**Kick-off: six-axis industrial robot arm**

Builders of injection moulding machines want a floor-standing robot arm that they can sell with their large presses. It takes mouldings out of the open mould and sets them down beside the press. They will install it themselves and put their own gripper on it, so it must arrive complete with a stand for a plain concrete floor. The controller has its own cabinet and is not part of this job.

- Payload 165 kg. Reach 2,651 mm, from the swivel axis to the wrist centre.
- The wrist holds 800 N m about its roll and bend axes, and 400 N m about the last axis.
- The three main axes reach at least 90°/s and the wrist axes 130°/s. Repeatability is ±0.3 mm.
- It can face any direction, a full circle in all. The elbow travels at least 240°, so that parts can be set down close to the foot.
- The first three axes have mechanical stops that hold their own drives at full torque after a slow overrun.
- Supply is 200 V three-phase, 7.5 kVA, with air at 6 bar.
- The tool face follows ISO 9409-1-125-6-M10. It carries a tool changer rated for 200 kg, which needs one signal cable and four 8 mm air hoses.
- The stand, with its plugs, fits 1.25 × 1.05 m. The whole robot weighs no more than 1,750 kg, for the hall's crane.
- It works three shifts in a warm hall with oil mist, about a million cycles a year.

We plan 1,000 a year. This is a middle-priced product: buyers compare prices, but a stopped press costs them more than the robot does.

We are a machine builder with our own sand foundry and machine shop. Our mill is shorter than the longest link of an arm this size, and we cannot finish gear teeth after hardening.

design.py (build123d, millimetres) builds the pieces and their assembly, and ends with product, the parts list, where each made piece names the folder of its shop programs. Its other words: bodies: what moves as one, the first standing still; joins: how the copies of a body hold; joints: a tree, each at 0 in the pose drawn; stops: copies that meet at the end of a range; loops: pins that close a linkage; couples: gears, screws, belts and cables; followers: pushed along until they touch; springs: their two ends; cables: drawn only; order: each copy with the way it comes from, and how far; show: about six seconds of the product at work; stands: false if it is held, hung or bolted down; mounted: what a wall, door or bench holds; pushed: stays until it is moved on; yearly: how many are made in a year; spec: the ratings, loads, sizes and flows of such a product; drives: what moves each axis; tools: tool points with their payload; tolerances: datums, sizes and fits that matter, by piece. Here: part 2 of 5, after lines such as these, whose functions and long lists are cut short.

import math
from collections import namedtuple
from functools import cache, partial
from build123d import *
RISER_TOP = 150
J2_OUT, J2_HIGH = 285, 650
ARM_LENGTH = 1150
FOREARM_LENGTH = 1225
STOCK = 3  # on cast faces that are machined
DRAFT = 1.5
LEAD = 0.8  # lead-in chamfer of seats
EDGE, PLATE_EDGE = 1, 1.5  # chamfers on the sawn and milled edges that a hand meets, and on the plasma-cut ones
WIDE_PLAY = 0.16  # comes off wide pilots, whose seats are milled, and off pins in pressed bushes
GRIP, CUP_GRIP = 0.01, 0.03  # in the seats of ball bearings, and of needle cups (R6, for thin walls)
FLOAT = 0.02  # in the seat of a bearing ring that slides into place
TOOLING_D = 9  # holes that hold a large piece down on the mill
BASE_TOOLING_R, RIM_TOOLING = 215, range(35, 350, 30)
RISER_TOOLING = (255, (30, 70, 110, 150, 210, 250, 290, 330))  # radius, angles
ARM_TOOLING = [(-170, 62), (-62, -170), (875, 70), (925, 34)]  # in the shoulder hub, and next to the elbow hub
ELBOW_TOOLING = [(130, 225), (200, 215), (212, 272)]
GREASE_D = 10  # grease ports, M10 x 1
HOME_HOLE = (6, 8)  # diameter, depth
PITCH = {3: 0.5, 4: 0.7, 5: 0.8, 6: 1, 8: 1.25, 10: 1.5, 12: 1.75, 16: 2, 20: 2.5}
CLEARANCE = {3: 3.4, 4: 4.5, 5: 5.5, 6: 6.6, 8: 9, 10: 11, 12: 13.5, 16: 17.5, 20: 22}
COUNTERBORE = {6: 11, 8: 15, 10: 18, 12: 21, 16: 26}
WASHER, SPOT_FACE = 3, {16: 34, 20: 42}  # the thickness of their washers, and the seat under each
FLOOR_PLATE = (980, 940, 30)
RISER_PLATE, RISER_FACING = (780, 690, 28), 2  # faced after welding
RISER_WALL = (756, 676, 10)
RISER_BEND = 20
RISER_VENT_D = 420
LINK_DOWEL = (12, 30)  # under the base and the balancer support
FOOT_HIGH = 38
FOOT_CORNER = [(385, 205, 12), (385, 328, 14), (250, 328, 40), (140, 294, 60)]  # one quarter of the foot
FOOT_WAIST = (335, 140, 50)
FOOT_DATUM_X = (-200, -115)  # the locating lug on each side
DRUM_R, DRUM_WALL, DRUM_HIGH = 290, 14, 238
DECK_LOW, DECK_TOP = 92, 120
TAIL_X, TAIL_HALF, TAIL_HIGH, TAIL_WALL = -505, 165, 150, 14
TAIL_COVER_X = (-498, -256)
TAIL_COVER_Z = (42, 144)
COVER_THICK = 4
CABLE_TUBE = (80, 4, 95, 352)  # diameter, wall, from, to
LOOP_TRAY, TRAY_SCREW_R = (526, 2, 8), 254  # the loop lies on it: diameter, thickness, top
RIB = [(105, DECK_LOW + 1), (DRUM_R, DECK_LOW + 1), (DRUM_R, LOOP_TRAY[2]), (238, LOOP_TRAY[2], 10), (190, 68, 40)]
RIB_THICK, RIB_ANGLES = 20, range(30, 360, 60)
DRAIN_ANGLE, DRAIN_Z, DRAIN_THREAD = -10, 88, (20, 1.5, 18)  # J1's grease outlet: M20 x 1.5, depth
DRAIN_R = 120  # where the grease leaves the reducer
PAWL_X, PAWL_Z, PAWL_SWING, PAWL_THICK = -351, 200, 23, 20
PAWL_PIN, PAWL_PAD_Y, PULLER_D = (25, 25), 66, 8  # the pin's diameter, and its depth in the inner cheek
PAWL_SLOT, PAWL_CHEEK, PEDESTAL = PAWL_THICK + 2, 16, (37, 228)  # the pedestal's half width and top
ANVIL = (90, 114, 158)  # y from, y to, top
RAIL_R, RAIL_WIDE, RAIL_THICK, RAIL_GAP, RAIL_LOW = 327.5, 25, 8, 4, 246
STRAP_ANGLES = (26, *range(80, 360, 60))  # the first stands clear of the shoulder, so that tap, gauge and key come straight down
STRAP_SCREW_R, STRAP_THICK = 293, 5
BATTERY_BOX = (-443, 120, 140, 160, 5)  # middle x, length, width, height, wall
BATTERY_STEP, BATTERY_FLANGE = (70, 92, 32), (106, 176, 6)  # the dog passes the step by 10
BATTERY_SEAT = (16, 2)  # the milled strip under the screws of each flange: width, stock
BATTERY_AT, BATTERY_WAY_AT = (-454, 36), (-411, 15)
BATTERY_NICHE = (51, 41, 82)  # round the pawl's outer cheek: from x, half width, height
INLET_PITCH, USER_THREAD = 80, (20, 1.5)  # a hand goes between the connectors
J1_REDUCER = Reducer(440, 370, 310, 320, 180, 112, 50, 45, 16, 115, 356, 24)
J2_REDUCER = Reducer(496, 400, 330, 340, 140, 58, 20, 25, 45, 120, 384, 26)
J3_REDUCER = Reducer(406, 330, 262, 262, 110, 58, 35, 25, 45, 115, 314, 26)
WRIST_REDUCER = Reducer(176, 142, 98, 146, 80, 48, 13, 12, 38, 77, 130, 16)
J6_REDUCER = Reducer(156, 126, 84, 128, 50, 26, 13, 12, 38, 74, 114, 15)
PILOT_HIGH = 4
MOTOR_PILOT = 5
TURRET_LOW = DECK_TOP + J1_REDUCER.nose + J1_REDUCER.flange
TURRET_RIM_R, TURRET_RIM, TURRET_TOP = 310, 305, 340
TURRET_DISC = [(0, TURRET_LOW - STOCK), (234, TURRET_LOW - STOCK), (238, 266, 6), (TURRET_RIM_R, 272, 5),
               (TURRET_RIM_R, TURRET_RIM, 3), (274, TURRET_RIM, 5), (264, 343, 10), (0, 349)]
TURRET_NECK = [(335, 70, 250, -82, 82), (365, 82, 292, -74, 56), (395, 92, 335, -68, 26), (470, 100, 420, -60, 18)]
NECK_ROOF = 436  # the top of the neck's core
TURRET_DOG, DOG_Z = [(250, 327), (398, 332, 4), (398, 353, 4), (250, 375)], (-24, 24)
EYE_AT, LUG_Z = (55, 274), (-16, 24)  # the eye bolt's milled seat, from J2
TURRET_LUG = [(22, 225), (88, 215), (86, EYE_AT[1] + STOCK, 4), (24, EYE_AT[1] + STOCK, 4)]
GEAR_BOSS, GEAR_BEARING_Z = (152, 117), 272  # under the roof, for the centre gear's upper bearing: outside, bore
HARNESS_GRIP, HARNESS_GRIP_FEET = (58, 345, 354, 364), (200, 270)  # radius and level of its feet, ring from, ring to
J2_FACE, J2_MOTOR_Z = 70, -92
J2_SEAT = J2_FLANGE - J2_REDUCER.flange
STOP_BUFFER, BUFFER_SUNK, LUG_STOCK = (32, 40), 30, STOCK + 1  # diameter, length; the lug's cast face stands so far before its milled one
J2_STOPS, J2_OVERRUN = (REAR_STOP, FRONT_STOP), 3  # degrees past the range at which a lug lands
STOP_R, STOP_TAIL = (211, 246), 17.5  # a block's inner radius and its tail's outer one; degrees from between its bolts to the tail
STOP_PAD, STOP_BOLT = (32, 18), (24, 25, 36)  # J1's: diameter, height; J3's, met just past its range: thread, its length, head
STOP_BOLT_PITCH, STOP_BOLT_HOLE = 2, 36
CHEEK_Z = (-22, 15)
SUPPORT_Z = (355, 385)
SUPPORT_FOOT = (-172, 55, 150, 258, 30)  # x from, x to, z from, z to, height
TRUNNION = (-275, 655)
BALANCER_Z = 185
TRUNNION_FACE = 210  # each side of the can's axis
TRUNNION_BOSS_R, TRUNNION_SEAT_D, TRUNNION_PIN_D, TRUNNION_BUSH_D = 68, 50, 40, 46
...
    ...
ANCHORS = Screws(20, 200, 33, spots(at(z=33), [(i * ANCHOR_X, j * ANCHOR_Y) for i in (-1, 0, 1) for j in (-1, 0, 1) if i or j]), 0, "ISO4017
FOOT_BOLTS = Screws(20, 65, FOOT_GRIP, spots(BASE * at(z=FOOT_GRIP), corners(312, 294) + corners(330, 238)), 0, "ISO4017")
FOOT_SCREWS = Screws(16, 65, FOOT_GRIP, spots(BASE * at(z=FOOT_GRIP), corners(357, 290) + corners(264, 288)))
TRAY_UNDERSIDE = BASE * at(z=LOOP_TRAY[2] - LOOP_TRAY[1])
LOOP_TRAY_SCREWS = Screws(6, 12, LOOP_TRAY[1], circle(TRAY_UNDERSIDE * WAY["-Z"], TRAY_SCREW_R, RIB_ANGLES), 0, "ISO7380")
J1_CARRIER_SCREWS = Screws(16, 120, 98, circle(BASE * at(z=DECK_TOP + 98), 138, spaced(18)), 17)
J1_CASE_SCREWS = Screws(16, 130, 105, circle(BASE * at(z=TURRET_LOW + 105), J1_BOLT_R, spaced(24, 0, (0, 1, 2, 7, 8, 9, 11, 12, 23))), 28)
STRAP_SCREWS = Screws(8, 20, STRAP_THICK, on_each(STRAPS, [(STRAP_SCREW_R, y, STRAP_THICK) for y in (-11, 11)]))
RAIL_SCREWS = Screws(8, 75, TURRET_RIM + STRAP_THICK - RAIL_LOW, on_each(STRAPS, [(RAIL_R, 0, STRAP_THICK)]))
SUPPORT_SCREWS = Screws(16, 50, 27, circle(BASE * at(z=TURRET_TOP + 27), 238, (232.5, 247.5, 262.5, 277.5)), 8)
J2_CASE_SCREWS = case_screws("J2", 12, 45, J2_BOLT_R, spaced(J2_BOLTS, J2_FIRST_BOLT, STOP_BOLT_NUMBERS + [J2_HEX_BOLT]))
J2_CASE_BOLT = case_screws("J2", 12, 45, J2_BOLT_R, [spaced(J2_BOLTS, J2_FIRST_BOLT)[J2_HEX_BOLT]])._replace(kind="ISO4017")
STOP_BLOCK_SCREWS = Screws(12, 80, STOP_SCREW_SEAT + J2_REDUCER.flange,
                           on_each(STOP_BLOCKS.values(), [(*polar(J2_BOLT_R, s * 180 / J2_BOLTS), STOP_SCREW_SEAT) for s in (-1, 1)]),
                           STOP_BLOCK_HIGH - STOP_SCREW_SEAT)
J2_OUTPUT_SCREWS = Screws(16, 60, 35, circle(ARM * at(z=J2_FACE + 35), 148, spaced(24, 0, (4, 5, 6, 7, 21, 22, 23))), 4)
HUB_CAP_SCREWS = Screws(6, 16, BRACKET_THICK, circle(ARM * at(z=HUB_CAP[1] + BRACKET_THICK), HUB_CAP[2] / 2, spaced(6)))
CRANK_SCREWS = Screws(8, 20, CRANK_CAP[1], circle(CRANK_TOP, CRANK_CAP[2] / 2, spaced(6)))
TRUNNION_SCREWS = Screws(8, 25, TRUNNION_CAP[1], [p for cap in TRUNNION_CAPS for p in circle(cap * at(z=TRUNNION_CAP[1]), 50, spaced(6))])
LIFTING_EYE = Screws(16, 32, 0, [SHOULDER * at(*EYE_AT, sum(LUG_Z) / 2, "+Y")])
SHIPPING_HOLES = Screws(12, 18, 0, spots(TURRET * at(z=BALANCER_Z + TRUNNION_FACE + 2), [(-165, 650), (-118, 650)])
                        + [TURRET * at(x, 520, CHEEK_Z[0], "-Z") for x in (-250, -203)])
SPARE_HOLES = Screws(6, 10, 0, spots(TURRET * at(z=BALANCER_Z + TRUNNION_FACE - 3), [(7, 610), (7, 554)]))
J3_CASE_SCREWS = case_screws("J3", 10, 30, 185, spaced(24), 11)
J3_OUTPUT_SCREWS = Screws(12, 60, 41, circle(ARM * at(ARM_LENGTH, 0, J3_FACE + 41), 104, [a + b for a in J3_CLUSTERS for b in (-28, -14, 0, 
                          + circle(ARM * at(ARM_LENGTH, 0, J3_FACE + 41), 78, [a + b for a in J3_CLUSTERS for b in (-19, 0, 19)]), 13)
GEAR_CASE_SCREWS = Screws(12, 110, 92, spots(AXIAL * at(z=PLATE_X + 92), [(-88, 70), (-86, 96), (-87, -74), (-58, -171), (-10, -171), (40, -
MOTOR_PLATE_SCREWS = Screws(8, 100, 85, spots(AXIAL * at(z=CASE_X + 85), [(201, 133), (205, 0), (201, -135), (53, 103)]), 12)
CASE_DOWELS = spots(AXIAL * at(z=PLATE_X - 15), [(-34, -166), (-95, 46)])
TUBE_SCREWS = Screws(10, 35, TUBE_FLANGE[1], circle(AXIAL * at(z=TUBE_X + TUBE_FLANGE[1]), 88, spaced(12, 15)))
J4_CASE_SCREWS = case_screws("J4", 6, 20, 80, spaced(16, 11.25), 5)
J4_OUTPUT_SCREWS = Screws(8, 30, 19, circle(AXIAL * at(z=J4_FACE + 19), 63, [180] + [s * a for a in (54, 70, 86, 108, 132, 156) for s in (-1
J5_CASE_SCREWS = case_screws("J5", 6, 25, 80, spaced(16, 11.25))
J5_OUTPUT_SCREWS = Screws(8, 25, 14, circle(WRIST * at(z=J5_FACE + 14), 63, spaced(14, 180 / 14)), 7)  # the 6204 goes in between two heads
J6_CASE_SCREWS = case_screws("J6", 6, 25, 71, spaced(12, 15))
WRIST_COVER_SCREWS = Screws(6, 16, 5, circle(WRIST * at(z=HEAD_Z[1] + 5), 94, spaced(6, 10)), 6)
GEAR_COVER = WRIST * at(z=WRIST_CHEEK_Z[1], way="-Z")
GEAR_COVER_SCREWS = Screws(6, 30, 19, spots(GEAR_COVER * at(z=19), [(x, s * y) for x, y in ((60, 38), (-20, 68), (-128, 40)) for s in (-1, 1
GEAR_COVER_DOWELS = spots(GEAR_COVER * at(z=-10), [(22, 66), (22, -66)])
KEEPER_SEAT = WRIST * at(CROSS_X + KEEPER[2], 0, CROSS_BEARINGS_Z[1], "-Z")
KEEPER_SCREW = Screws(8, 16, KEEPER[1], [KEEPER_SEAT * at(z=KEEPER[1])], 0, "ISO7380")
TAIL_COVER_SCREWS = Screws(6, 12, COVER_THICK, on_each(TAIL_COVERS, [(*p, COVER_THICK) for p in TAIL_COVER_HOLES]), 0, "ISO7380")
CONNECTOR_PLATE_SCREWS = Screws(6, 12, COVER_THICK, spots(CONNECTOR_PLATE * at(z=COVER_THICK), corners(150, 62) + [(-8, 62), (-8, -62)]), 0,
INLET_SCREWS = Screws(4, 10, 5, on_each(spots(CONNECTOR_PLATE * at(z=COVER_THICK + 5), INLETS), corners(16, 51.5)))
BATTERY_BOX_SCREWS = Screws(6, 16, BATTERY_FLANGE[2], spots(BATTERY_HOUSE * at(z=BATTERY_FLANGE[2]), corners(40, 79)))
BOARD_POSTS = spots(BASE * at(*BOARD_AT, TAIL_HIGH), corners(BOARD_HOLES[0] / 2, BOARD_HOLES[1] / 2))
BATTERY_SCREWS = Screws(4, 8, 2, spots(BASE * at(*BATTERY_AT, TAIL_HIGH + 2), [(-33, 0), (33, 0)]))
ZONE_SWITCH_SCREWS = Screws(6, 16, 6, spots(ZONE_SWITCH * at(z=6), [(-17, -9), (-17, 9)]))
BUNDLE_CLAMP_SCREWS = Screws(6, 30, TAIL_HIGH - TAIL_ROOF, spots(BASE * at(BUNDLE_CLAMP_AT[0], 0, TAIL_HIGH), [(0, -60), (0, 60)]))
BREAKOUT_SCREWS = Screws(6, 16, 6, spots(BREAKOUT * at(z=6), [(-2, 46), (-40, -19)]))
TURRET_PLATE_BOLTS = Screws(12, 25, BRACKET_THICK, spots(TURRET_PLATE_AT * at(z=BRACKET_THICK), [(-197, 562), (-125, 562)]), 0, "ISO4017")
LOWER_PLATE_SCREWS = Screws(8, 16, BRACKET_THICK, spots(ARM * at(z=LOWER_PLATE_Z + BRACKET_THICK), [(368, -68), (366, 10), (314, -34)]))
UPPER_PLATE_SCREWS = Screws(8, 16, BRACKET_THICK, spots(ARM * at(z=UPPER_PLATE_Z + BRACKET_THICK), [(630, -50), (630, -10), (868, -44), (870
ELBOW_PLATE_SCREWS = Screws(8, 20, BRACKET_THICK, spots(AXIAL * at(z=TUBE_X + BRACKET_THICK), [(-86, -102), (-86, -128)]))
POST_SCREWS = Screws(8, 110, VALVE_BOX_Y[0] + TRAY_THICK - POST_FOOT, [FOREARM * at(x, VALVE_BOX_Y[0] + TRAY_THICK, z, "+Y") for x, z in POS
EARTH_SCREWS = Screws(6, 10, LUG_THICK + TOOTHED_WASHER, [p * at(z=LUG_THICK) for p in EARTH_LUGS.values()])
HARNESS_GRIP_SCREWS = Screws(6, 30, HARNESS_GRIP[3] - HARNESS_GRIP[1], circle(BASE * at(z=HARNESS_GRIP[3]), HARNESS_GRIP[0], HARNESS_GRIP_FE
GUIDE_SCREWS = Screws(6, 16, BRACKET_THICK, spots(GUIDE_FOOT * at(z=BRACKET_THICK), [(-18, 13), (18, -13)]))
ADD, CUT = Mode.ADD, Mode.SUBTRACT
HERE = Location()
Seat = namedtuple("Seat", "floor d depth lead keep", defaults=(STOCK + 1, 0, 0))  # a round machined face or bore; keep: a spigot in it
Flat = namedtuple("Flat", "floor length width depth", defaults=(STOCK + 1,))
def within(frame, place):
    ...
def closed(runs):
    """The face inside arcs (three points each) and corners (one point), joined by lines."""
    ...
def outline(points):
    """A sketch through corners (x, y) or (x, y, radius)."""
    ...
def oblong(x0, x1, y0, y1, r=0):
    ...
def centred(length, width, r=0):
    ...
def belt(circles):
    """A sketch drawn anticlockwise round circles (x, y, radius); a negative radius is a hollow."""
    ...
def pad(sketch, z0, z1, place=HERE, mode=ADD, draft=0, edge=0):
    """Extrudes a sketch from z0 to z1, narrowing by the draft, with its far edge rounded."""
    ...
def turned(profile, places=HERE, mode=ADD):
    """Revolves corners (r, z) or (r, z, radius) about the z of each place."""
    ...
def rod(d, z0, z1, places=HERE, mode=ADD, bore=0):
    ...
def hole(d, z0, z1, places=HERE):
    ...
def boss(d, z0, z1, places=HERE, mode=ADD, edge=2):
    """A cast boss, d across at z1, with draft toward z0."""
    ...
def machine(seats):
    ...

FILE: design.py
def rim_at(part, z):
    """The outer edge of a piece's largest face at that level."""
    level = part.faces().filter_by(Plane.XY).filter_by_position(Axis.Z, z - 0.01, z + 0.01)
    return level.sort_by(SortBy.AREA)[-1].outer_wire()


def break_edges(builder, size, *levels):
    chamfer([edge for z in levels for edge in rim_at(builder.part, z).edges()], size)


def clearance(screws, frame, which=slice(None)):
    r = CLEARANCE[screws.d] / 2
    head = [(COUNTERBORE[screws.d] / 2, 0), (COUNTERBORE[screws.d] / 2, screws.sink)] if screws.sink else []
    turned([(0, -screws.grip), (r, -screws.grip), (r, 0), *head, (0, screws.sink)], [within(frame, p) for p in screws.places[which]], CUT)


def tapped(screws, frame, which=slice(None), deep=0):
    deep = deep or screws.length - screws.grip + 5 * PITCH[screws.d]
    hole(screws.d, -screws.grip - deep, -screws.grip, [within(frame, p) for p in screws.places[which]])


def grease_port(place, frame, deep, spot=0):
    hole(GREASE_D, -deep, 0, within(frame, place))
    if spot:
        hole(18, 0, spot, within(frame, place))


def idler_seat(face):
    hole(IDLER_SPOT_D, 0, STOCK + 1, face)
    hole(IDLER_PIN[0], -IDLER_HOLE, 0, face)


Bore = namedtuple("Bore", "mouth d depth")  # a blind reamed hole


def pin_bores(cases=(), outputs=()):
    """A link's holes for the pins that clock these reducers' cases and outputs."""
    return ([Bore(place, d, d + 2) for d, place in map(CASE_PINS.get, cases)]
            + [Bore(place * WAY["-Z"], d, d + 2) for d, place in map(OUTPUT_PINS.get, outputs)])


def dowel_bores(places, way="+Z"):
    return [Bore(place * WAY[way], LINK_DOWEL[0], LINK_DOWEL[1] / 2 + 2) for place in places]


def home_bores(piece):
    return [Bore(place, *HOME_HOLE) for place in HOME_HOLES[piece]]


def reamed(bores, frame, way="+Z"):
    for mouth, d, depth in bores:
        hole(d, -depth, 1, within(frame, mouth) * WAY[way])


def reducer_seats(joint, frame, face_d):
    size, place = REDUCERS[joint]
    face = within(frame, place) * at(z=-size.nose - size.flange)
    return [Seat(face, face_d), Seat(face * at(z=-size.seat - 2), size.seat_d, size.seat + 2, LEAD)]


def output_seats(joint, frame, face_d, depth=STOCK + 1):
    size, place = REDUCERS[joint]
    face = within(frame, place) * WAY["-Z"]
    return [Seat(face, face_d, depth), Seat(face * at(z=-PILOT_HIGH - 0.5), size.pilot_d, PILOT_HIGH + 0.5, LEAD)]


def motor_seats(joint, frame, face_d, depth=STOCK + 1):
    size, place = MOTORS[joint]
    face = within(frame, place) * WAY["-Z"]
    return [Seat(face, face_d, depth)] * bool(face_d) + [Seat(face * at(z=-MOTOR_PILOT - 1), size.pilot_d, MOTOR_PILOT + 1, LEAD)]


# ================================================================ castings: skin, cored room, machined seats, holes
@cache
def base_skin():
    quarter = [FOOT_WAIST, *FOOT_CORNER]
    half = quarter + [(-x, y, r) for x, y, r in quarter[::-1]]
    inside = DRUM_R - DRUM_WALL
    with BuildPart() as skin:
        pad(outline(half + [(x, -y, r) for x, y, r in half[::-1]]), -STOCK, FOOT_HIGH, draft=2, edge=3)
        pad(oblong(*FOOT_DATUM_X, -326, 326, 6), -STOCK, FOOT_HIGH - 2, draft=2, edge=2)
        turned([(0, 0), (DRUM_R, 0), (DRUM_R - 4.5, DRUM_HIGH, 3), (inside - 2, DRUM_HIGH, 3), (inside - 5, DECK_TOP - 6, 10),
                (172, DECK_TOP - 6, 4), (168, DECK_TOP + STOCK), (0, DECK_TOP + STOCK)])
        pad(oblong(TAIL_X, -230, -TAIL_HALF, TAIL_HALF, 6) - Face(Wire.make_circle(inside + 2)), -STOCK, TAIL_HIGH)
        pad(oblong(PAWL_X - PAWL_SLOT - PAWL_CHEEK, -inside - 1, -PEDESTAL[0], PEDESTAL[0], 4), TAIL_HIGH - 1, PEDESTAL[1], draft=1, edge=2)
        for side in (-1, 1):
            pad(oblong(PAWL_X - PAWL_SLOT, PAWL_X, side * ANVIL[0], side * ANVIL[1], 3), TAIL_HIGH - 1, ANVIL[2] + STOCK, draft=3)
        boss(EARTH_BOSS[0], -EARTH_BOSS[1] - 1, STOCK, within(BASE, EARTH_SEATS["base"]), edge=1)
    return skin.part


@cache
def base_room():
    """Under the deck, through the tail, and out by its three windows."""
    low, high = TAIL_COVER_Z
    with BuildPart() as room:
        turned([(0, -40), (DRUM_R - 18, -40), (DRUM_R - 22, DECK_LOW, 12), (0, DECK_LOW)])
        for angle in RIB_ANGLES:
            pad(outline(RIB), -RIB_THICK / 2, RIB_THICK / 2, at(turn=angle) * WAY["-Y"], CUT)
        pad(oblong(DRAIN_R - 26, DRUM_R, -19, 19, 12), DECK_LOW + 1, DRAIN_Z - 18, at(turn=DRAIN_ANGLE), CUT, edge=10)
        pad(oblong(TAIL_X + 22, -200, 22 - TAIL_HALF, TAIL_HALF - 22, 12), 12, TAIL_ROOF)
        rod(2 * DRUM_R, DECK_LOW, DRUM_HIGH, mode=CUT)
        rod(CABLE_TUBE[0] - 2 * STOCK, 0, DECK_TOP + 40)
        pad(oblong(TAIL_COVER_X[0] + 34, -305, low + 22, high - 22, 12), -TAIL_HALF - 30, TAIL_HALF + 30, WAY["-Y"])
        pad(centred(272, 110, 6), -30, 30, within(BASE, CONNECTOR_PLATE))
    return room.part


BASE_SOLE = [Flat(at(-60, y, way="-Z"), 900, 340) for y in (-165, 165)]
BASE_SEATS = [*output_seats("J1", BASE, 346),
              Seat(at(z=DECK_LOW - 1), CABLE_TUBE[0], DECK_TOP - PILOT_HIGH - DECK_LOW + 0.5, LEAD)]
PAWL_SEAT = Bore(PAWL_AXLE * at(z=PAWL_SLOT + PAWL_CHEEK), PAWL_PIN[0], PAWL_CHEEK + PAWL_SLOT + PAWL_PIN[1] + 3)
GALLERY = DRUM_R - DRAIN_R + 5


def pawl_slot():
    """One cut parts the pedestal's cheeks and faces both anvils."""
    return at(PAWL_X - PAWL_SLOT / 2) * centred(PAWL_SLOT, 2 * (ANVIL[1] + PAWL_SLOT), PAWL_SLOT / 2 - 0.5)


def make_base():
    with BuildPart() as base:
        add(base_skin())
        add(base_room(), mode=CUT)
        machine(BASE_SOLE + BASE_SEATS)
        pad(pawl_slot(), ANVIL[2], PEDESTAL[1], mode=CUT)
        hole(SET_SCREW, 0, PEDESTAL[1] - PAWL_Z, within(BASE, PAWL_LOCK) * WAY["+Y"])
        for bolts in (FOOT_BOLTS, FOOT_SCREWS):
            clearance(bolts, BASE)
            hole(SPOT_FACE[bolts.d], -WASHER, STOCK, [within(BASE, p) for p in bolts.places])
        clearance(BUNDLE_CLAMP_SCREWS, BASE)
        tapped(J1_CARRIER_SCREWS, BASE)
        reamed(pin_bores(outputs=["J1"]) + dowel_bores(BASE_DOWELS, "-Z") + home_bores("Base") + [PAWL_SEAT], BASE)
        hole(8, TAIL_ROOF - TAIL_HIGH, 0, [within(BASE, p) for p in PAWL_PADS])
        hole(DRAIN_THREAD[0] - DRAIN_THREAD[1], -GALLERY, 1, within(BASE, DRAIN))
        hole(DRAIN_THREAD[0], -DRAIN_THREAD[2], 1, within(BASE, DRAIN))
        hole(GREASE_D, DRAIN_Z - DECK_TOP, 0, within(BASE, DRAIN_WELL))
        for screws in (TAIL_COVER_SCREWS, CONNECTOR_PLATE_SCREWS, BATTERY_BOX_SCREWS, BATTERY_SCREWS, ZONE_SWITCH_SCREWS, LOOP_TRAY_SCREWS):
            tapped(screws, BASE)
        tapped(Screws(3, 6, 0, BOARD_POSTS), BASE)
        tapped(EARTH_SCREWS, BASE, slice(1))
        hole(EARTH_BOSS[0] + 2, 0, STOCK + 1, within(BASE, EARTH_SEATS["base"]))
        hole(22, TAIL_HIGH - 20, TAIL_HIGH, at(*BATTERY_WAY_AT))
        hole(9, -20, 0, within(BASE, ZONE_SWITCH))
        hole(TOOLING_D, DECK_LOW - 1, DECK_TOP, circle(HERE, BASE_TOOLING_R, spaced(6)))  # they drain the drum too
    return base.part


@cache
def turret_skin():
    rim, face = J2_REDUCER.flange_d / 2, J2_SEAT + STOCK
    cheek = belt([(*TRUNNION, TRUNNION_BOSS_R + 3), (-272, 312, 26), (-168, 312, 26), (-190, 560, 30)])
    with BuildPart() as skin:
        turned(TURRET_DISC, UPRIGHT)
        add(Solid.make_loft([(at(y=y, way="-Y") * oblong(x0, x1, z0, z1, 24)).outer_wire() for y, x0, x1, z0, z1 in TURRET_NECK]))
        turned([(0, face), (rim + 1, face), (rim + 2, 0), (rim + 1, -16, 8), (224, -30, 10), (214, -76, 16), (126, -79, 6),
                (118, J2_MOTOR_Z - STOCK), (0, J2_MOTOR_Z - STOCK)], at(J2_OUT, J2_HIGH))
        for z in LUG_Z:
            pad(outline(TURRET_LUG), 0, z, at(J2_OUT, J2_HIGH), draft=2)
        for z in DOG_Z:
            pad(outline(TURRET_DOG), 0, z, draft=2)
        for z in CHEEK_Z:
            pad(cheek, 0, z, draft=2, edge=5)
        boss(TRUNNION_PAD_D, -10, BALANCER_Z - TRUNNION_FACE - STOCK, at(*TRUNNION))
    return skin.part


@cache
def shoulder_seat_room():
    r = J2_REDUCER.seat_d / 2 - STOCK
    with BuildPart() as room:
        turned([(0, 60), (r - 1, 60), (r, J2_SEAT), (r - 1, -19), (186, -20, 3), (184, -57, 6), (42, -58), (40, -125), (0, -125)], at(J2_OUT, J2_HIGH))
    return room.part


@cache
def turret_room():
    """The hollow neck, the J1 gear room with the ways for pinion and cable tube, and the groove under the rim."""
    r, wall = J1_REDUCER.seat_d / 2 - STOCK, 22
    outside, bore, low = GEAR_BOSS[0] / 2, GEAR_BOSS[1] / 2, GEAR_BEARING_Z - STOCK
    rows = [(y, x0 + wall, x1 - wall, z0 + wall, z1 - wall) for y, x0, x1, z0, z1 in TURRET_NECK]
    with BuildPart() as room:
        add(Solid.make_loft([(at(y=y, way="-Y") * oblong(*sides, 10)).outer_wire() for y, *sides in rows]))
        hole(J2_REDUCER.seat_d + 44, -100, 100, at(J2_OUT, J2_HIGH))
        rod(4 * J2_OUT, NECK_ROOF, J2_HIGH, UPRIGHT, CUT)
        pad(oblong(98, 168, -50, 50, 12), 290, 342, UPRIGHT)
        turned([(0, TURRET_LOW - 20), (r, TURRET_LOW - 20), (r - 2, 306, 14), (outside + 2, 307, 5), (outside, low, 2), (bore, low), (bore, 308, 4),
                (43, 308, 5), (43, 380), (0, 380)], UPRIGHT)
        rod(70, 280, 380, UPRIGHT * at(*J1_MOTOR_AT))
        turned([(226, TURRET_LOW - 20), (256, TURRET_LOW - 20), (252, 312, 10), (228, 312, 10)], UPRIGHT)
    return room.part


SUPPORT_SEAT = at((SUPPORT_FOOT[0] + SUPPORT_FOOT[1]) / 2, TURRET_TOP, 218, "+Y")
GEAR_BOSS_FACE, GEAR_SEAT_DEPTH = UPRIGHT * at(z=GEAR_BEARING_Z, way="-Z"), BEARINGS["6820"][2] + 0.3
TURRET_SEATS = [*reducer_seats("J1", TURRET, 478), *reducer_seats("J2", TURRET, 506), *motor_seats("J1", TURRET, 236, 10),
                *motor_seats("J2", TURRET, 246), Seat(within(TURRET, TUBE_SEAL), 100, 13), Flat(SUPPORT_SEAT * at(58), 520, 146, 8),
                Seat(within(TURRET, TRUNNION_CAPS[1]), 140), Seat(within(TURRET, TRUNNION_CAPS[1]) * at(z=-41), TRUNNION_SEAT_D, 41, LEAD),
                Seat(GEAR_BOSS_FACE, GEAR_BOSS[0] + 4), Seat(GEAR_BOSS_FACE * at(z=-GEAR_SEAT_DEPTH), BEARINGS["6820"][1] + FLOAT, GEAR_SEAT_DEPTH, LEAD)]


def eye_seat():
    return at(*EYE_AT) * oblong(-48, 48, 0, 34, 11)

def make_turret():
    with BuildPart() as turret:
        add(turret_skin())
        add(turret_room(), mode=CUT)
        add(shoulder_seat_room(), mode=CUT)
        machine(TURRET_SEATS)
        pad(eye_seat(), *LUG_Z, at(J2_OUT, J2_HIGH), CUT)
        clearance(J1_CASE_SCREWS, TURRET)
        for screws in (J2_CASE_SCREWS, J2_CASE_BOLT, STOP_BLOCK_SCREWS, SUPPORT_SCREWS, STRAP_SCREWS, LIFTING_EYE, motor_screws("J1"), motor_screws("J2")):
            tapped(screws, TURRET)
        tapped(TRUNNION_SCREWS, TURRET, slice(6, 12))
        tapped(HARNESS_GRIP_SCREWS, TURRET)
        tapped(SHIPPING_HOLES, TURRET, slice(2, 4))
        reamed(pin_bores(cases=["J1", "J2"]) + dowel_bores(SUPPORT_DOWELS) + home_bores("Turret"), TURRET)
        hole(20, 0, 5, circle(UPRIGHT * at(z=HARNESS_GRIP[1]), HARNESS_GRIP[0], HARNESS_GRIP_FEET))
        for port in NIPPLES["turret"] + GREASE_PLUGS["turret"]:
            grease_port(port, TURRET, 36, 10)
        hole(TOOLING_D, 260, TURRET_RIM, circle(UPRIGHT, STRAP_SCREW_R, RIM_TOOLING))
    return turret.part


@cache
def support_casting():
    x0, x1, z0, z1, high = SUPPORT_FOOT
    inner, outer = SUPPORT_Z
    face = BALANCER_Z + TRUNNION_FACE
    plate = belt([(*TRUNNION, TRUNNION_BOSS_R + 3), (-150, 440, 22), (6, 440, 22), (8, 612, 20), (-48, 662, 20), (-165, 718, -42)])
    with BuildPart() as casting:
        pad(plate, inner, outer, draft=2, edge=6)
        boss(TRUNNION_PAD_D, outer - 10, face + STOCK, at(*TRUNNION))
        pad(outline([(-225, 640), (-98, 622, 8), (-98, 670, 8), (-160, 672, 20), (-225, 662)]), outer - 8, face + 2, draft=3, edge=2)
        pad(outline([(-68, 672, 6), (-42, 672, 6), (18, 614, 8), (18, 542, 5), (-4, 542, 5), (-4, 604, 8)]), outer - 8, face - 3, draft=3, edge=2)
        pad(oblong(-218, -102, 540, 592, 10), outer - 8, face, draft=3, edge=2)
        neck = outline([(z0, TURRET_TOP - STOCK), (z1 + 14, TURRET_TOP - STOCK), (inner + 5, 421), (inner + 5, 478),
                        (z1 - 4, TURRET_TOP + high + 1, 6), (z0, TURRET_TOP + high - 2, 5)])
        pad(neck, -x1 + 40, -x0 - 20, WAY["-X"])
        pad(oblong(x0, x1, -z1 - 10, -z0, 14), TURRET_TOP - STOCK, TURRET_TOP + high - 1, UPRIGHT, edge=3)
    return casting.part


SUPPORT_SEATS = [Flat(SUPPORT_SEAT * WAY["-Z"], 240, 146), Seat(within(TURRET, TRUNNION_CAPS[0]), 136),
                 Seat(within(TURRET, TRUNNION_CAPS[0]) * at(z=-41), TRUNNION_SEAT_D, 41, LEAD)]


def make_balancer_support():
    with BuildPart() as support:
        add(support_casting())
        machine(SUPPORT_SEATS)
        clearance(SUPPORT_SCREWS, TURRET)
        tapped(TRUNNION_SCREWS, TURRET, slice(0, 6))
        tapped(TURRET_PLATE_BOLTS, TURRET)
        tapped(SHIPPING_HOLES, TURRET, slice(2))
        tapped(SPARE_HOLES, TURRET)
        reamed(dowel_bores(SUPPORT_DOWELS, "-Z"), TURRET)
    return support.part


def arm_section(row, wall=0):
    x, y0, y1, z0, z1, bevel = row
    y0, y1, z0, z1 = y0 + wall, y1 - wall, z0 + wall, z1 - wall
    points = [(y0, ARM_CREASE - wall / 2, 10), (y0 + 4, z0, 22 - wall), (y1 - 4, z0, 22 - wall), (y1, ARM_CREASE - wall / 2, 20),
              (y1 - 28 + wall / 2, z1, 20 - wall), (y0 + bevel - wall / 2, z1, 30 - wall)]
    return (Plane.YZ.offset(x) * outline(points)).outer_wire()


def arm_dish(wall=0):
    x, y, r, floor = ARM_DISH
    turned([(0, floor - wall), (r - 20 + wall / 3, floor - wall, 20), (r + 25 + wall / 3, floor + 32 - wall), (0, floor + 32)], at(x, y), CUT)


def crank_boss(mode):
    turned([(0, 100), (CRANK_BOSS_R, 100, 10), (CRANK_BOSS_R + 3, ARM_PARTING), (CRANK_BOSS_R, CRANK_BOSS_Z, 4), (0, CRANK_BOSS_Z)], at(*CRANK), mode)


@cache
def shoulder_pockets():
    inner, outer, floor = SHOULDER_POCKET
    top = SHOULDER_HUB[2] + 30
    with BuildPart() as pockets:
        turned([(inner + 6, floor, 8), (outer - 6, floor, 12), (outer, top - 28), (outer - 2, top), (inner + 2, top), (inner, top - 28)])
        for angle, wide in ((SPOKE_ANGLE, SPOKE_WIDE), (CRANK_ANGLE, SPOKE_WIDE - 36)):
            pad(oblong(20, 220, -wide / 2 - 5, wide / 2 + 5), floor - 1, SHOULDER_HUB[2] + 0.5, at(turn=angle), CUT, draft=DRAFT)
        crank_boss(CUT)
    return pockets.part


@cache
def arm_skin():
    with BuildPart() as skin:
        add(Solid.make_loft([arm_section(row) for row in ARM_ROWS]))
        arm_dish()
        for x, (r, z0, z1), size, face in ((0, SHOULDER_HUB, J2_REDUCER, J2_FACE), (ARM_LENGTH, ELBOW_HUB, J3_REDUCER, J3_FACE)):
            turned([(0, z0), (r - 4, z0, 3), (r, ARM_PARTING), (r - 3, z1, 10), (0, z1)], at(x, turn=180))
            boss(size.nose_d - 2, z0 - 1, face - STOCK, at(x), CUT)
        crank_boss(ADD)
        r, floor = ELBOW_POCKET
        turned([(0, floor + 8), (38, floor + 8, 3), (42, floor, 3), (r - 2, floor, 5), (r, 250), (0, 250)], at(ARM_LENGTH), CUT)
        boss(84, J3_FACE - 10, J3_FACE + 30, at(ARM_LENGTH), CUT, edge=10)
        for stop, lug in STOP_LUGS.items():
            pad(oblong(STOP_LUG[0], stop.reach, -stop.side * LUG_STOCK, stop.side * STOP_LUG[1], 4), STOP_LUG_Z[2], STOP_LUG_Z[0], lug, draft=1)
        boss(36, 150, ELBOW_LUG_Z, circle(at(ARM_LENGTH), ELBOW_STOP_R, ELBOW_STOP_LUGS))
        for screws in (LOWER_PLATE_SCREWS, UPPER_PLATE_SCREWS):
            boss(26, -32, -BRACKET_THICK, [within(ARM, p) for p in screws.places])
    return skin.part


@cache
def arm_room():
    with BuildPart() as room:
        add(Solid.make_loft([arm_section(row, ARM_WALL) for row in ARM_ROWS]))
        arm_dish(ARM_WALL)
        hole(2 * SHOULDER_HUB[0] + 4, 0, 300)
        hole(2 * ELBOW_HUB[0] + 4, 0, 300, at(ARM_LENGTH))
        pad(oblong(68, 240, -20, 20, 12), 118, 252, at(turn=SPOKE_ANGLE), edge=8)
        turned([(0, 30), (48, 30), (48, 235, 20), (ARM_BORE / 2, 250, 4), (ARM_BORE / 2, 310), (0, 310)])  # reaches the input gear's screw
        for x, y, length, width in ARM_WINDOWS:
            pad(centred(length, width, width / 2 - 0.2), 60 if x == ARM_WINDOWS[1][0] else ARM_PARTING, 300, at(x, y))
    return room.part


@cache
def rod_slot():
    """The balancer's rod swings through this gap in the shoulder hub."""
    with BuildPart() as slot:
        pad(belt([(*CRANK, 48), (200, 215, 34), (120, 290, 20), (-180, 290, 20), (-220, 166, 34)]), BALANCER_Z - 29, BALANCER_Z + 29)
        rod(CRANK_SEAT_D - 2 * STOCK, BALANCER_Z, 310, at(*CRANK))
        rod(CRANK_PIN_D - 2 * STOCK, 96, BALANCER_Z, at(*CRANK))
    return slot.part


ARM_SEATS = [*output_seats("J2", ARM, J2_REDUCER.nose_d + 6, 15), *output_seats("J3", ARM, J3_REDUCER.nose_d + 6, 29),
             Seat(at(z=HUB_CAP[1]), HUB_CAP[0] + 4, 9), Seat(at(*CRANK, CRANK_CAP_Z), 96, 16)]
ARM_PILOTS = [seat for seat in ARM_SEATS if seat.lead]
CRANK_SEATS = [Seat(at(*CRANK, CRANK_FLOOR_Z), CRANK_SEAT_D, CRANK_CAP_Z - CRANK_FLOOR_Z, LEAD), Seat(at(*CRANK, CRANK_FLOOR_Z - 35), CRANK_PIN_D, 35)]


def lug_face(stop):
    """What is milled off a stop lug, so that it lies flat on its anvil."""
    return STOP_LUGS[stop] * oblong(STOP_R[0] - 4, stop.reach + 8, 0, -stop.side * 20, 6)


def make_lower_arm():
    with BuildPart() as arm:
        add(arm_skin())
        for room in (shoulder_pockets, arm_room, rod_slot):
            add(room(), mode=CUT)
        machine(ARM_SEATS + CRANK_SEATS)
        for stop in J2_STOPS:
            pad(lug_face(stop), STOP_LUG_Z[0] - 1, STOP_LUG_Z[1], mode=CUT)
        for seat in CRANK_SEATS:
            turned([(0, -seat.d * CRANK_CONE / (CRANK_SEAT_D - CRANK_PIN_D)), (seat.d / 2, 0), (0, 0)], seat.floor, CUT)
        hole(TOOLING_D, 50, 300, spots(HERE, ARM_TOOLING))
        clearance(J2_OUTPUT_SCREWS, ARM)
        clearance(J3_OUTPUT_SCREWS, ARM)
        tapped(HUB_CAP_SCREWS, ARM)
        tapped(CRANK_SCREWS, ARM)
        tapped(LOWER_PLATE_SCREWS, ARM)
        tapped(UPPER_PLATE_SCREWS, ARM, deep=24)
        reamed(pin_bores(outputs=["J2", "J3"]) + home_bores("Lower arm"), ARM)
        for port in GREASE_PLUGS["lower arm"]:
            grease_port(port, ARM, 40)
    return arm.part


@cache
def elbow_skin():
    rim, parting = J3_REDUCER.flange_d / 2, ELBOW_PARTING
    with BuildPart() as skin:
        pad(outline(ELBOW_WEB), parting, ELBOW_WEB_Z[1], draft=2)
        pad(outline(ELBOW_WEB), parting, ELBOW_WEB_Z[0], draft=2)
        boss(2 * rim + 6, 120, J3_SEAT + STOCK, mode=CUT)
        pad(oblong(-20, 32, 150, 260), 120, J3_SEAT + STOCK, mode=CUT, draft=2)
        turned([(0, J3_SEAT + STOCK), (rim - 0.3, J3_SEAT + STOCK), (rim, parting), (rim - 1, 66, 3), (196, 53, 3), (183, 50, 4), (180, 20, 12), (160, -5, 14),
                (124, -6, 3), (118, J3_MOTOR_Z - STOCK), (0, J3_MOTOR_Z - STOCK)], at(turn=180))
        pad(outline(ELBOW_BLOCK), parting - 1, ELBOW_BLOCK_Z, draft=1)
        pad(oblong(200, PLATE_X + STOCK + 2, 56, 168, 4), parting - 2, ELBOW_FOOT_Z, draft=1)
    return skin.part


@cache
def elbow_room():
    """The reducer's pocket, the harness's way, and a pocket that lightens the block."""
    r = J3_REDUCER.seat_d / 2 - STOCK
    with BuildPart() as room:
        turned([(0, 120), (r, 120), (r, ELBOW_PARTING), (r - 2, 36), (146, 35, 3), (144, 19, 4), (42, 18), (40, -45), (0, -45)])
        rod(HARNESS_WAY[2], 0, 130, at(*HARNESS_WAY[:2]))
        boss(ELBOW_RECESS[2], 130, 46, at(*ELBOW_RECESS[:2]), edge=8)
    return room.part


ELBOW_SEATS = [*reducer_seats("J3", ELBOW, J3_REDUCER.flange_d + 2), *motor_seats("J3", ELBOW, 246), Flat(at(PLATE_X, 208, 22, "+X"), 180, 330, 7),
               Seat(within(ELBOW, WAY_MOUTH) * at(z=-WAY_BUSHING[1]), *WAY_BUSHING[:2], LEAD)]


def make_elbow_housing():
    with BuildPart() as elbow:
        add(elbow_skin())
        add(elbow_room(), mode=CUT)
        machine(ELBOW_SEATS)
        for screws in (J3_CASE_SCREWS, GEAR_CASE_SCREWS, BREAKOUT_SCREWS, motor_screws("J3")):
            tapped(screws, ELBOW)
        hole(STOP_BOLT[0], -STOP_BOLT_HOLE, 0, [within(ELBOW, p) for p in J3_STOPS])
        hole(10, -5, 15, [within(ELBOW, p) for p in CASE_DOWELS])
        reamed(pin_bores(cases=["J3"]) + home_bores("Elbow housing"), ELBOW)
        grease_port(NIPPLES["upper arm"][0], ELBOW, 24, 6)
        hole(TOOLING_D, 60, 110, spots(HERE, ELBOW_TOOLING))
    return elbow.part


@cache
def motor_plate_casting():
    face = CASE_X + STOCK
    with BuildPart() as casting:
        pad(outline(CASE_OUTLINE), face, PLATE_X - STOCK, draft=DRAFT)
        pad(centred(133, 133, 12), PLATE_X, J6_MOTOR_X - STOCK, draft=1)
        for centre, z in (((0, 0), J6_MOTOR_X), (J4_MOTOR_AT, PLATE_X), (J5_MOTOR_AT, PLATE_X)):
            boss(92, z - 10, face + 3, at(*centre), CUT)
    return casting.part


MOTOR_PLATE_SEATS = [Flat(at(59, -17, CASE_X), 350, 370), *motor_seats("J6", AXIAL, 190),
                     Flat(at(152, -17, PLATE_X, "-Z"), 168, 370), Flat(at(-108, -17, PLATE_X, "-Z"), 80, 370),
                     Flat(at(0, -134, PLATE_X, "-Z"), 140, 133), Flat(at(0, 114, PLATE_X, "-Z"), 140, 93),
                     *motor_seats("J4", AXIAL, 0), *motor_seats("J5", AXIAL, 0)]


def make_motor_plate():
    with BuildPart() as plate:
        add(motor_plate_casting())
        machine(MOTOR_PLATE_SEATS)
        break_edges(plate, EDGE, J6_MOTOR_X, PLATE_X, CASE_X)
        clearance(GEAR_CASE_SCREWS, AXIAL)
        for screws in (MOTOR_PLATE_SCREWS, motor_screws("J4"), motor_screws("J5")):
            tapped(screws, AXIAL, deep=CASE_X - PLATE_X)
        tapped(motor_screws("J6"), AXIAL)
        hole(10, 0, 50, [within(AXIAL, p) for p in CASE_DOWELS])
        hole(IDLER_PIN[1], -13, 0, at(*ELBOW_IDLER_AT, CASE_X))
        grease_port(GREASE_PLUGS["upper arm"][1], AXIAL, 18, 6)
    return plate.part


@cache
def gear_case_skin():
    floor = CASE_ROOM[2]
    with BuildPart() as skin:
        pad(outline(CASE_OUTLINE), CASE_X - STOCK, CASE_FRONT, draft=DRAFT, edge=10)
        turned([(0, floor), (TUBE_FLANGE[0] + 2, floor), (TUBE_FLANGE[0], TUBE_X + STOCK), (0, TUBE_X + STOCK)])
        pad(oblong(-100, -72, -142, -88, 8), floor, TUBE_X + STOCK, draft=DRAFT)
    return skin.part


@cache
def gear_case_room():
    wheels, pinions, floor = CASE_ROOM
    back = CASE_X - 30
    with BuildPart() as room:
        boss(2 * wheels, back, floor, edge=6)
        boss(2 * pinions, back, floor - 1, spots(HERE, [J4_MOTOR_AT, J5_MOTOR_AT]), edge=6)
        for k, (x, y, d) in enumerate(CASE_POCKETS):
            boss(d, back, floor - 2 - k, at(x, y), edge=6)
        pad(outline(CASE_SUMP), back, floor - 7)
        boss(52, floor - 1, TUBE_X + 25)
        boss(IDLER_BOSS_D, floor + 1, ELBOW_IDLER_FACE - STOCK, at(*ELBOW_IDLER_AT), CUT)
    return room.part


J4_BEARING_X = TUBE_X - TUBE_SPIGOT[1] - BEARINGS["6009"][2] - 0.3
ROLL_SEAL_X = CASE_ROOM[2] + 5
GEAR_CASE_SEATS = [Flat(at(59, -17, CASE_X, "-Z"), 350, 370), Flat(at(0, -20, TUBE_X), 210, 250),
                   Seat(at(z=TUBE_X - TUBE_SPIGOT[1] - 1), TUBE_SPIGOT[0], TUBE_SPIGOT[1] + 1, LEAD),
                   Seat(at(z=J4_BEARING_X), BEARINGS["6009"][1] - GRIP, 15.3, LEAD),
                   Seat(at(z=ROLL_SEAL_X), ROLL_SEAL[0], J4_BEARING_X - ROLL_SEAL_X, LEAD)]


def make_gear_case():
    with BuildPart() as case:
        add(gear_case_skin())
        add(gear_case_room(), mode=CUT)
        machine(GEAR_CASE_SEATS)
        break_edges(case, EDGE, CASE_X)
        clearance(GEAR_CASE_SCREWS, AXIAL)
        clearance(MOTOR_PLATE_SCREWS, AXIAL)
        tapped(TUBE_SCREWS, AXIAL)
        tapped(ELBOW_PLATE_SCREWS, AXIAL)
        tapped(POST_SCREWS, AXIAL, deep=30)
        hole(26, 0, 8, [within(AXIAL, FOREARM * at(x, POST_FOOT, z, "+Y")) for x, z in POSTS])
        hole(10, 35, 55, [within(AXIAL, p) for p in CASE_DOWELS])
        idler_seat(ELBOW_IDLER_SEAT)
        grease_port(NIPPLES["upper arm"][1], AXIAL, 18)
        grease_port(GREASE_PLUGS["upper arm"][0], AXIAL, 18)
    return case.part


@cache
def tube_skin():
    r, thick = TUBE_FLANGE
    back = TUBE_X - TUBE_SPIGOT[1] - STOCK
    with BuildPart() as skin:
        turned([(0, back), (TUBE_SPIGOT[0] / 2 + STOCK, back), (TUBE_SPIGOT[0] / 2 + STOCK + 1, TUBE_X - STOCK - 1), (r, TUBE_X - STOCK),
                (r, TUBE_X + thick + 2), *TUBE_SKIN, (0, TUBE_SKIN[-1][1])])
        pad(centred(64, 46, 8), -18, 0, within(AXIAL, GUIDE_FOOT), draft=3, edge=2)
    return skin.part


@cache
def tube_room():
    with BuildPart() as room:
        turned([(0, TUBE_X - 70), (TUBE_ROOM[0][0], TUBE_X - 70), *TUBE_ROOM, (TUBE_ROOM[-1][0], J4_SEAT + 70), (0, J4_SEAT + 70)])
    return room.part


TUBE_SCREW_FACE = Seat(at(z=TUBE_X + TUBE_FLANGE[1]), 206, 10, 0, 157)
TUBE_SEATS = [Seat(at(z=TUBE_X - TUBE_SPIGOT[1], way="-Z"), 134), Seat(at(z=TUBE_X, way="-Z"), 206, TUBE_SPIGOT[1], 0, TUBE_SPIGOT[0] - WIDE_PLAY),
              *reducer_seats("J4", AXIAL, 182), Seat(at(z=BULKHEAD_X[1]), BEARINGS["6009"][1] - GRIP, BEARINGS["6009"][2], LEAD),
              Seat(at(z=BULKHEAD_X[0]), ROLL_SEAL[0], BULKHEAD_X[1] - BULKHEAD_X[0], LEAD)]


def make_forearm_tube():
    with BuildPart() as tube:
        add(tube_skin())
        add(tube_room(), mode=CUT)
        machine(TUBE_SEATS + [TUBE_SCREW_FACE])
        clearance(TUBE_SCREWS, AXIAL)
        tapped(J4_CASE_SCREWS, AXIAL)
        tapped(GUIDE_SCREWS, AXIAL)
        reamed(pin_bores(cases=["J4"]) + home_bores("Forearm tube"), AXIAL)
        grease_port(NIPPLES["upper arm"][2], AXIAL, 22, 6)
        grease_port(GREASE_PLUGS["upper arm"][2], AXIAL, 22, 6)  # reaches the input gear's set screw too
    return tube.part


@cache
def wrist_body_skin():
    back, (near, far) = J4_FACE - FOREARM_LENGTH - STOCK, WRIST_CHEEK_Z
    with BuildPart() as skin:
        pad(belt([(0, 0, CHEEK_R), (CROSS_X, 0, TAIL_R)]), far - STOCK, near, edge=8)
        turned([(0, near - 12), (CHEEK_R - 0.5, near - 12), (CHEEK_R - 0.5, J5_SEAT + STOCK), (0, J5_SEAT + STOCK)])
        turned([(0, near - 12), (TAIL_R - 1, near - 12), (TAIL_R - 1, -22, 20), (41, 0, 14), (0, 3)], at(CROSS_X))
        pad(oblong(back + 1, CROSS_X + 10, 3 - TAIL_R, TAIL_R - 3, 6), near - 16, -20)
        boss(22, 20, MITRE_INLET[1] + 2, at(MITRE_INLET[0]))
        pad(oblong(CROSS_X - 8, -HEAD_R - 5, -48, 48, 14), near - 14, -64, edge=8)
        turned([(0, back), (75, back), (75, back + 34, 3), (52, back + 43, 10), (30, back + 57, 20), (0, back + 62)], WAY["+X"] * at(turn=180))
    return skin.part


@cache
def wrist_body_room():
    """The J5 reducer's pocket, the gear train's room and the ways of the mitre gears."""
    r, far = WRIST_REDUCER.seat_d / 2 - STOCK, WRIST_CHEEK_Z[1] - 20
    with BuildPart() as room:
        turned([(0, J5_SEAT + 25), (r, J5_SEAT + 25), (r, -107), (64, -108), (63, -125, 2), (45, -125), (45, far), (0, far)])
        rod(108, far, GEAR_FLOOR, at(IDLER_X))
        pad(oblong(IDLER_X, 0, -35, 35), far, GEAR_FLOOR)
        boss(IDLER_BOSS_D, GEAR_FLOOR + 1, WRIST_IDLER_FACE - STOCK, at(IDLER_X), CUT)
        turned([(0, far), (37, far), (37, -125), (33, -124), (33, -77), (35, -74), (35, -26), (25, -15), (24, -10, 3), (0, -10)], at(CROSS_X))
        turned([(0, -70), (36, -70), (36, -26), (25, -15), (24, -9, 3), (0, -9)], at(CROSS_X, way="+X", turn=180))
    return room.part


WRIST_BODY_SEATS = [*output_seats("J4", WRIST, 154, 7), *reducer_seats("J5", WRIST, 182), Flat(at(-59, 0, WRIST_CHEEK_Z[1], "-Z"), 304, 186),
                    Seat(at(CROSS_X, 0, CROSS_BEARINGS_Z[0] + BEARINGS["6306"][2], "-Z"), BEARINGS["6306"][1] - GRIP, 50),
                    Seat(within(WRIST, KEEPER_SEAT), KEEPER[0] + 2, 9)]
MITRE_WAY = MITRE_INLET[1] + 12  # from the nipple down to the mitre gears

def make_wrist_body():
    with BuildPart() as body:
        add(wrist_body_skin())
        add(wrist_body_room(), mode=CUT)
        machine(WRIST_BODY_SEATS)
        clearance(J4_OUTPUT_SCREWS, WRIST)
        tapped(J5_CASE_SCREWS, WRIST)
        tapped(GEAR_COVER_SCREWS, WRIST)
        tapped(KEEPER_SCREW, WRIST)
        idler_seat(WRIST_IDLER_SEAT)
        hole(6, -4, 10, [within(WRIST, p) for p in GEAR_COVER_DOWELS])
        reamed(pin_bores(["J5"], ["J4"]) + home_bores("Wrist body"), WRIST)
        grease_port(NIPPLES["wrist body"][1], WRIST, *MITRE_INLET[2:])
        hole(GREASE_D - 1, -MITRE_WAY, 0, within(WRIST, NIPPLES["wrist body"][1]))
        grease_port(GREASE_PLUGS["wrist body"][1], WRIST, 12, 6)
    return body.part


@cache
def wrist_head_skin():
    far, near = HEAD_Z
    with BuildPart() as skin:
        turned([(0, far), (HEAD_R - 2.5, far, 4), (HEAD_R, 0), (HEAD_R - 2.5, near + STOCK), (0, near + STOCK)], at(turn=180))
        turned([(0, 30), (83, 30), (83, 66, 40), (78, 98, 60), (77.5, J6_SEAT + STOCK), (0, J6_SEAT + STOCK)], WAY["+X"] * at(turn=90))
    return skin.part


@cache
def wrist_head_room():
    """The gear room, and the pockets of both reducers."""
    far, near = HEAD_Z
    r = J6_REDUCER.seat_d / 2 - STOCK
    back, front, crown = MITRE_PEDESTAL
    with BuildPart() as room:
        turned([(0, far - 25), (92.5, far - 25), (91, -50, 1.5), (76, -49.5), (75, J5_FACE - STOCK), (0, J5_FACE - STOCK)], at(turn=180))
        turned([(0, HEAD_WEB), (77, HEAD_WEB, 5), (HEAD_MOUTH_D / 2 - STOCK, near + 30), (0, near + 30)], at(turn=180))
        pad(outline([(-crown - 1, HEAD_WEB), (crown + 1, HEAD_WEB), (crown, crown, crown - 2), (-crown, crown, crown - 2)]), back, front, at(way="+X", turn=90), CUT)
        fillet(room.edges().filter_by(GeomType.LINE).filter_by_position(Axis.Z, HEAD_WEB - 0.01, HEAD_WEB + 0.01), 2)
        rod(BEARINGS["6204"][1] - 2 * STOCK, back - 1, front + 1, WAY["+X"])
        turned([(0, front), (27, front), (27, 95), (55.5, 96), (56, 109), (r, 110), (r, J6_SEAT + 40), (0, J6_SEAT + 40)], WAY["+X"] * at(turn=90))
    return room.part


HEAD_SHOULDER_Z, HEAD_THROAT_D = -SMALL_MITRE.back - SHIM, SMALL_MITRE.hub_d + 2
HEAD_BEARING_Z = HEAD_SHOULDER_Z - BEARINGS["6202"][2]
WRIST_HEAD_SEATS = [*output_seats("J5", WRIST, 152, 6), *reducer_seats("J6", WRIST, 162), Seat(at(z=HEAD_Z[1]), 212),
                    Seat(at(z=HEAD_Z[1] - 12), HEAD_MOUTH_D, 12, LEAD), Seat(at(z=HEAD_SHOULDER_Z, way="-Z"), BEARINGS["6202"][1] - GRIP, 10, LEAD)]
PEDESTAL_SEAT = Seat(at(MITRE_PEDESTAL[0] - 2, way="+X"), BEARINGS["6204"][1] + FLOAT, MITRE_PEDESTAL[1] - MITRE_PEDESTAL[0] + 2, LEAD)


def make_wrist_head():
    with BuildPart() as head:
        add(wrist_head_skin())
        add(wrist_head_room(), mode=CUT)
        machine(WRIST_HEAD_SEATS + [PEDESTAL_SEAT])
        hole(HEAD_THROAT_D, HEAD_BEARING_Z, HEAD_WEB)
        clearance(J5_OUTPUT_SCREWS, WRIST)
        tapped(J6_CASE_SCREWS, WRIST)
        tapped(WRIST_COVER_SCREWS, WRIST)
        grease_port(GREASE_PLUGS["wrist head"][0], WRIST, 24, 6)
        grease_port(GREASE_PLUGS["wrist head"][1], WRIST, 22)
        hole(NOSE_RECESS[0], 0, NOSE_RECESS[1], within(WRIST, GREASE_PLUGS["wrist head"][1]))
        reamed(pin_bores(["J6"], ["J5"]) + home_bores("Wrist head"), WRIST)
    return head.part


@cache
def gear_cover_skin():
    with BuildPart() as skin:
        pad(belt([(0, 0, CHEEK_R), (CROSS_X, 0, TAIL_R)]), -STOCK, GEAR_COVER_HIGH, draft=3, edge=6)
    return skin.part


@cache
def gear_cover_room():
    """Round the bosses of the bearings and the idler pin."""
    floor = GEAR_COVER_HIGH - 12
    with BuildPart() as room:
        pad(belt([(0, 0, 59), (-112, 0, 30)]), -30, floor, edge=4)
        for x, d in ((0, 50), (IDLER_X, 26), (CROSS_X, 50)):
            boss(d, floor + 1, -STOCK, at(x), CUT, edge=1)
    return room.part


GEAR_COVER_SEATS = [Flat(at(-59, way="-Z"), 304, 186)] + [seat for x in (0, CROSS_X) for seat in (
    Seat(at(x, 0, 23 + SHIM, "-Z"), BEARINGS["6202"][1] - GRIP, 23 + SHIM, LEAD), Seat(at(x, 0, 25, "-Z"), 29, 2))]


def make_wrist_gear_cover():
    with BuildPart() as cover:
        add(gear_cover_skin())
        add(gear_cover_room(), mode=CUT)
        machine(GEAR_COVER_SEATS)
        clearance(GEAR_COVER_SCREWS, GEAR_COVER)
        hole(IDLER_PIN[1], 0, 18, at(IDLER_X))
        hole(6, 10, 24, [within(GEAR_COVER, p) for p in GEAR_COVER_DOWELS])
        for ports in (NIPPLES, GREASE_PLUGS):
            grease_port(ports["wrist body"][0], GEAR_COVER, 14)
    return cover.part


def battery_niche(wall=0):
    x, half, high = BATTERY_NICHE
    pad(oblong(x - wall, BATTERY_BOX[1], -half - wall, half + wall, 3 + wall), -STOCK, high + wall, mode=CUT, edge=2)


@cache
def battery_box_skin():
    (_, length, width, high, wall), (step_length, step_width, step) = BATTERY_BOX, BATTERY_STEP
    with BuildPart() as skin:
        pad(centred(length, width, 8), -STOCK, high, draft=1, edge=4)
        pad(centred(step_length, step_width, 8), high - wall, high + step, draft=2, edge=4)
        pad(centred(*BATTERY_FLANGE[:2], 8), -STOCK, BATTERY_FLANGE[2] + BATTERY_SEAT[1], draft=2)
        battery_niche()
    return skin.part


@cache
def battery_box_room():
    (_, length, width, high, wall), (step_length, step_width, step) = BATTERY_BOX, BATTERY_STEP
    with BuildPart() as room:
        pad(centred(length - 2 * wall, width - 2 * wall, 6), -STOCK, high - wall, draft=1, edge=2)
        battery_niche(wall)
        pad(centred(length - 2 * wall, width - 2 * wall, 6), -STOCK, -30, draft=5)
        pad(centred(step_length - 2 * wall, step_width - 2 * wall, 5), high - 2 * wall, high + step - wall, draft=2, edge=2)
    return room.part


BATTERY_BOX_SOLE = [Flat(at(way="-Z"), BATTERY_BOX[1] + 4, BATTERY_FLANGE[1] + 4)]
BATTERY_BOX_SEATS = [Flat(at(0, side * BATTERY_FLANGE[1] / 2, BATTERY_FLANGE[2]), BATTERY_BOX[1], 2 * BATTERY_SEAT[0]) for side in (-1, 1)]


def make_battery_box():
    with BuildPart() as box:
        add(battery_box_skin())
        add(battery_box_room(), mode=CUT)
        machine(BATTERY_BOX_SOLE + BATTERY_BOX_SEATS)
        clearance(BATTERY_BOX_SCREWS, BATTERY_HOUSE)
    return box.part


# ================================================================ plate and sheet
def folded(points, thick, radius):
    """The section of a bent sheet whose outer face runs anticlockwise through the points."""
    points = [Vector(*p) for p in points]
    left = [(b - a).normalized().rotate(Axis.Z, 90) for a, b in zip(points, points[1:])]
    shifts = [left[0], *((a + b) / (1 + a.dot(b)) for a, b in zip(left, left[1:])), left[-1]]
    sides = []
    for row, r in ((points, radius + thick), ([p + s * thick for p, s in zip(points, shifts)][::-1], radius)):
        sides += [(p.X, p.Y, r) if 0 < k < len(row) - 1 else (p.X, p.Y) for k, p in enumerate(row)]
    return outline(sides)


def make_floor_plate():
    length, width, thick = FLOOR_PLATE
    with BuildPart() as plate:
        pad(centred(length, width, 4), 0, thick)
        break_edges(plate, PLATE_EDGE, thick)
        clearance(ANCHORS, HERE)
        hole(TOOLING_D, 0, thick, circle(HERE, *RISER_TOOLING))  # inside the riser
    return plate.part


RISER_HIGH = RISER_TOP - FLOOR_PLATE[2] - RISER_PLATE[2]


def make_riser_wall():
    x, y, thick = RISER_WALL[0] / 2, RISER_WALL[1] / 2, RISER_WALL[2]
    with BuildPart() as wall:
        pad(folded([(x, 0), (x, y), (-x, y), (-x, 0)], thick, RISER_BEND), 0, RISER_HIGH)
    return wall.part


def make_riser_top():
    length, width, thick = RISER_PLATE
    with BuildPart() as plate:
        pad(centred(length, width, 6), -thick, 0)
        break_edges(plate, PLATE_EDGE, -thick, 0)
        hole(RISER_VENT_D, -thick, 0)
        hole(TOOLING_D, -thick, 0, circle(HERE, *RISER_TOOLING))
        tapped(FOOT_BOLTS, BASE, deep=thick)
        tapped(FOOT_SCREWS, BASE, deep=thick)
        reamed(dowel_bores(BASE_DOWELS), BASE)
    return plate.part


def make_loop_tray():
    d, thick, _ = LOOP_TRAY
    with BuildPart() as tray:
        rod(d, 0, thick)
        clearance(LOOP_TRAY_SCREWS, TRAY_UNDERSIDE)
    return tray.part


def make_tail_cover():
    with BuildPart() as cover:
        pad(centred(TAIL_COVER_X[1] - TAIL_COVER_X[0], TAIL_COVER_Z[1] - TAIL_COVER_Z[0], 3), 0, COVER_THICK)
        clearance(TAIL_COVER_SCREWS, TAIL_COVERS[0], slice(6))
    return cover.part


def make_connector_plate():
    with BuildPart() as plate:
        pad(centred(2 * TAIL_HALF - 10, TAIL_HIGH - 6, 4), 0, COVER_THICK)
        clearance(CONNECTOR_PLATE_SCREWS, CONNECTOR_PLATE)
        tapped(INLET_SCREWS, CONNECTOR_PLATE)
        for inlet in INLETS:
            pad(centred(35, 84, 3), 0, COVER_THICK, at(*inlet), CUT)  # cut-out for a size 16 B bulkhead housing
        hole(12.5, 0, COVER_THICK, at(*AIR_INLET))
        hole(USER_THREAD[0] + 0.5, 0, COVER_THICK, at(*USER_INLET))
    return plate.part


def make_cam_rail():
    """A rolled hoop, whose butted ends are drawn closed"""
    with BuildPart() as rail:
        rod(2 * RAIL_R + RAIL_WIDE, 0, RAIL_THICK, bore=2 * RAIL_R - RAIL_WIDE)
        hole(CLEARANCE[8], 0, RAIL_THICK, circle(HERE, RAIL_R, STRAP_ANGLES))
    return rail.part


def make_rail_strap():
    with BuildPart() as strap:
        pad(belt([(RAIL_R, 0, 12), (STRAP_SCREW_R, 11, 12), (STRAP_SCREW_R, -11, 12)]), 0, STRAP_THICK)
        clearance(STRAP_SCREWS, STRAPS[0], slice(2))
        clearance(RAIL_SCREWS, STRAPS[0], slice(1))
    return strap.part


def make_zone_cam():
    with BuildPart() as cam:
        pad(outline([(-12, -30, 2), (9, -30, 2), (20, -16, 5), (20, 16, 5), (9, 30, 2), (-12, 30, 2)]), 0, RAIL_GAP)
        hole(CLEARANCE[8], 0, RAIL_GAP)
    return cam.part


def make_hub_cap():
    with BuildPart() as cap:
        rod(HUB_CAP[0], 0, BRACKET_THICK)
        clearance(HUB_CAP_SCREWS, ARM * at(z=HUB_CAP[1]))
    return cap.part


def make_can_rib():
    r, thick, _, half = CAN_RIB
    with BuildPart() as rib:
        pad(closed([[Vector(*polar(r, a)) for a in (4 - half, 0, half - 4)], [Vector(*polar(CAN_D / 2, a)) for a in (half, 0, -half)]]), 0, thick)
    return rib.part
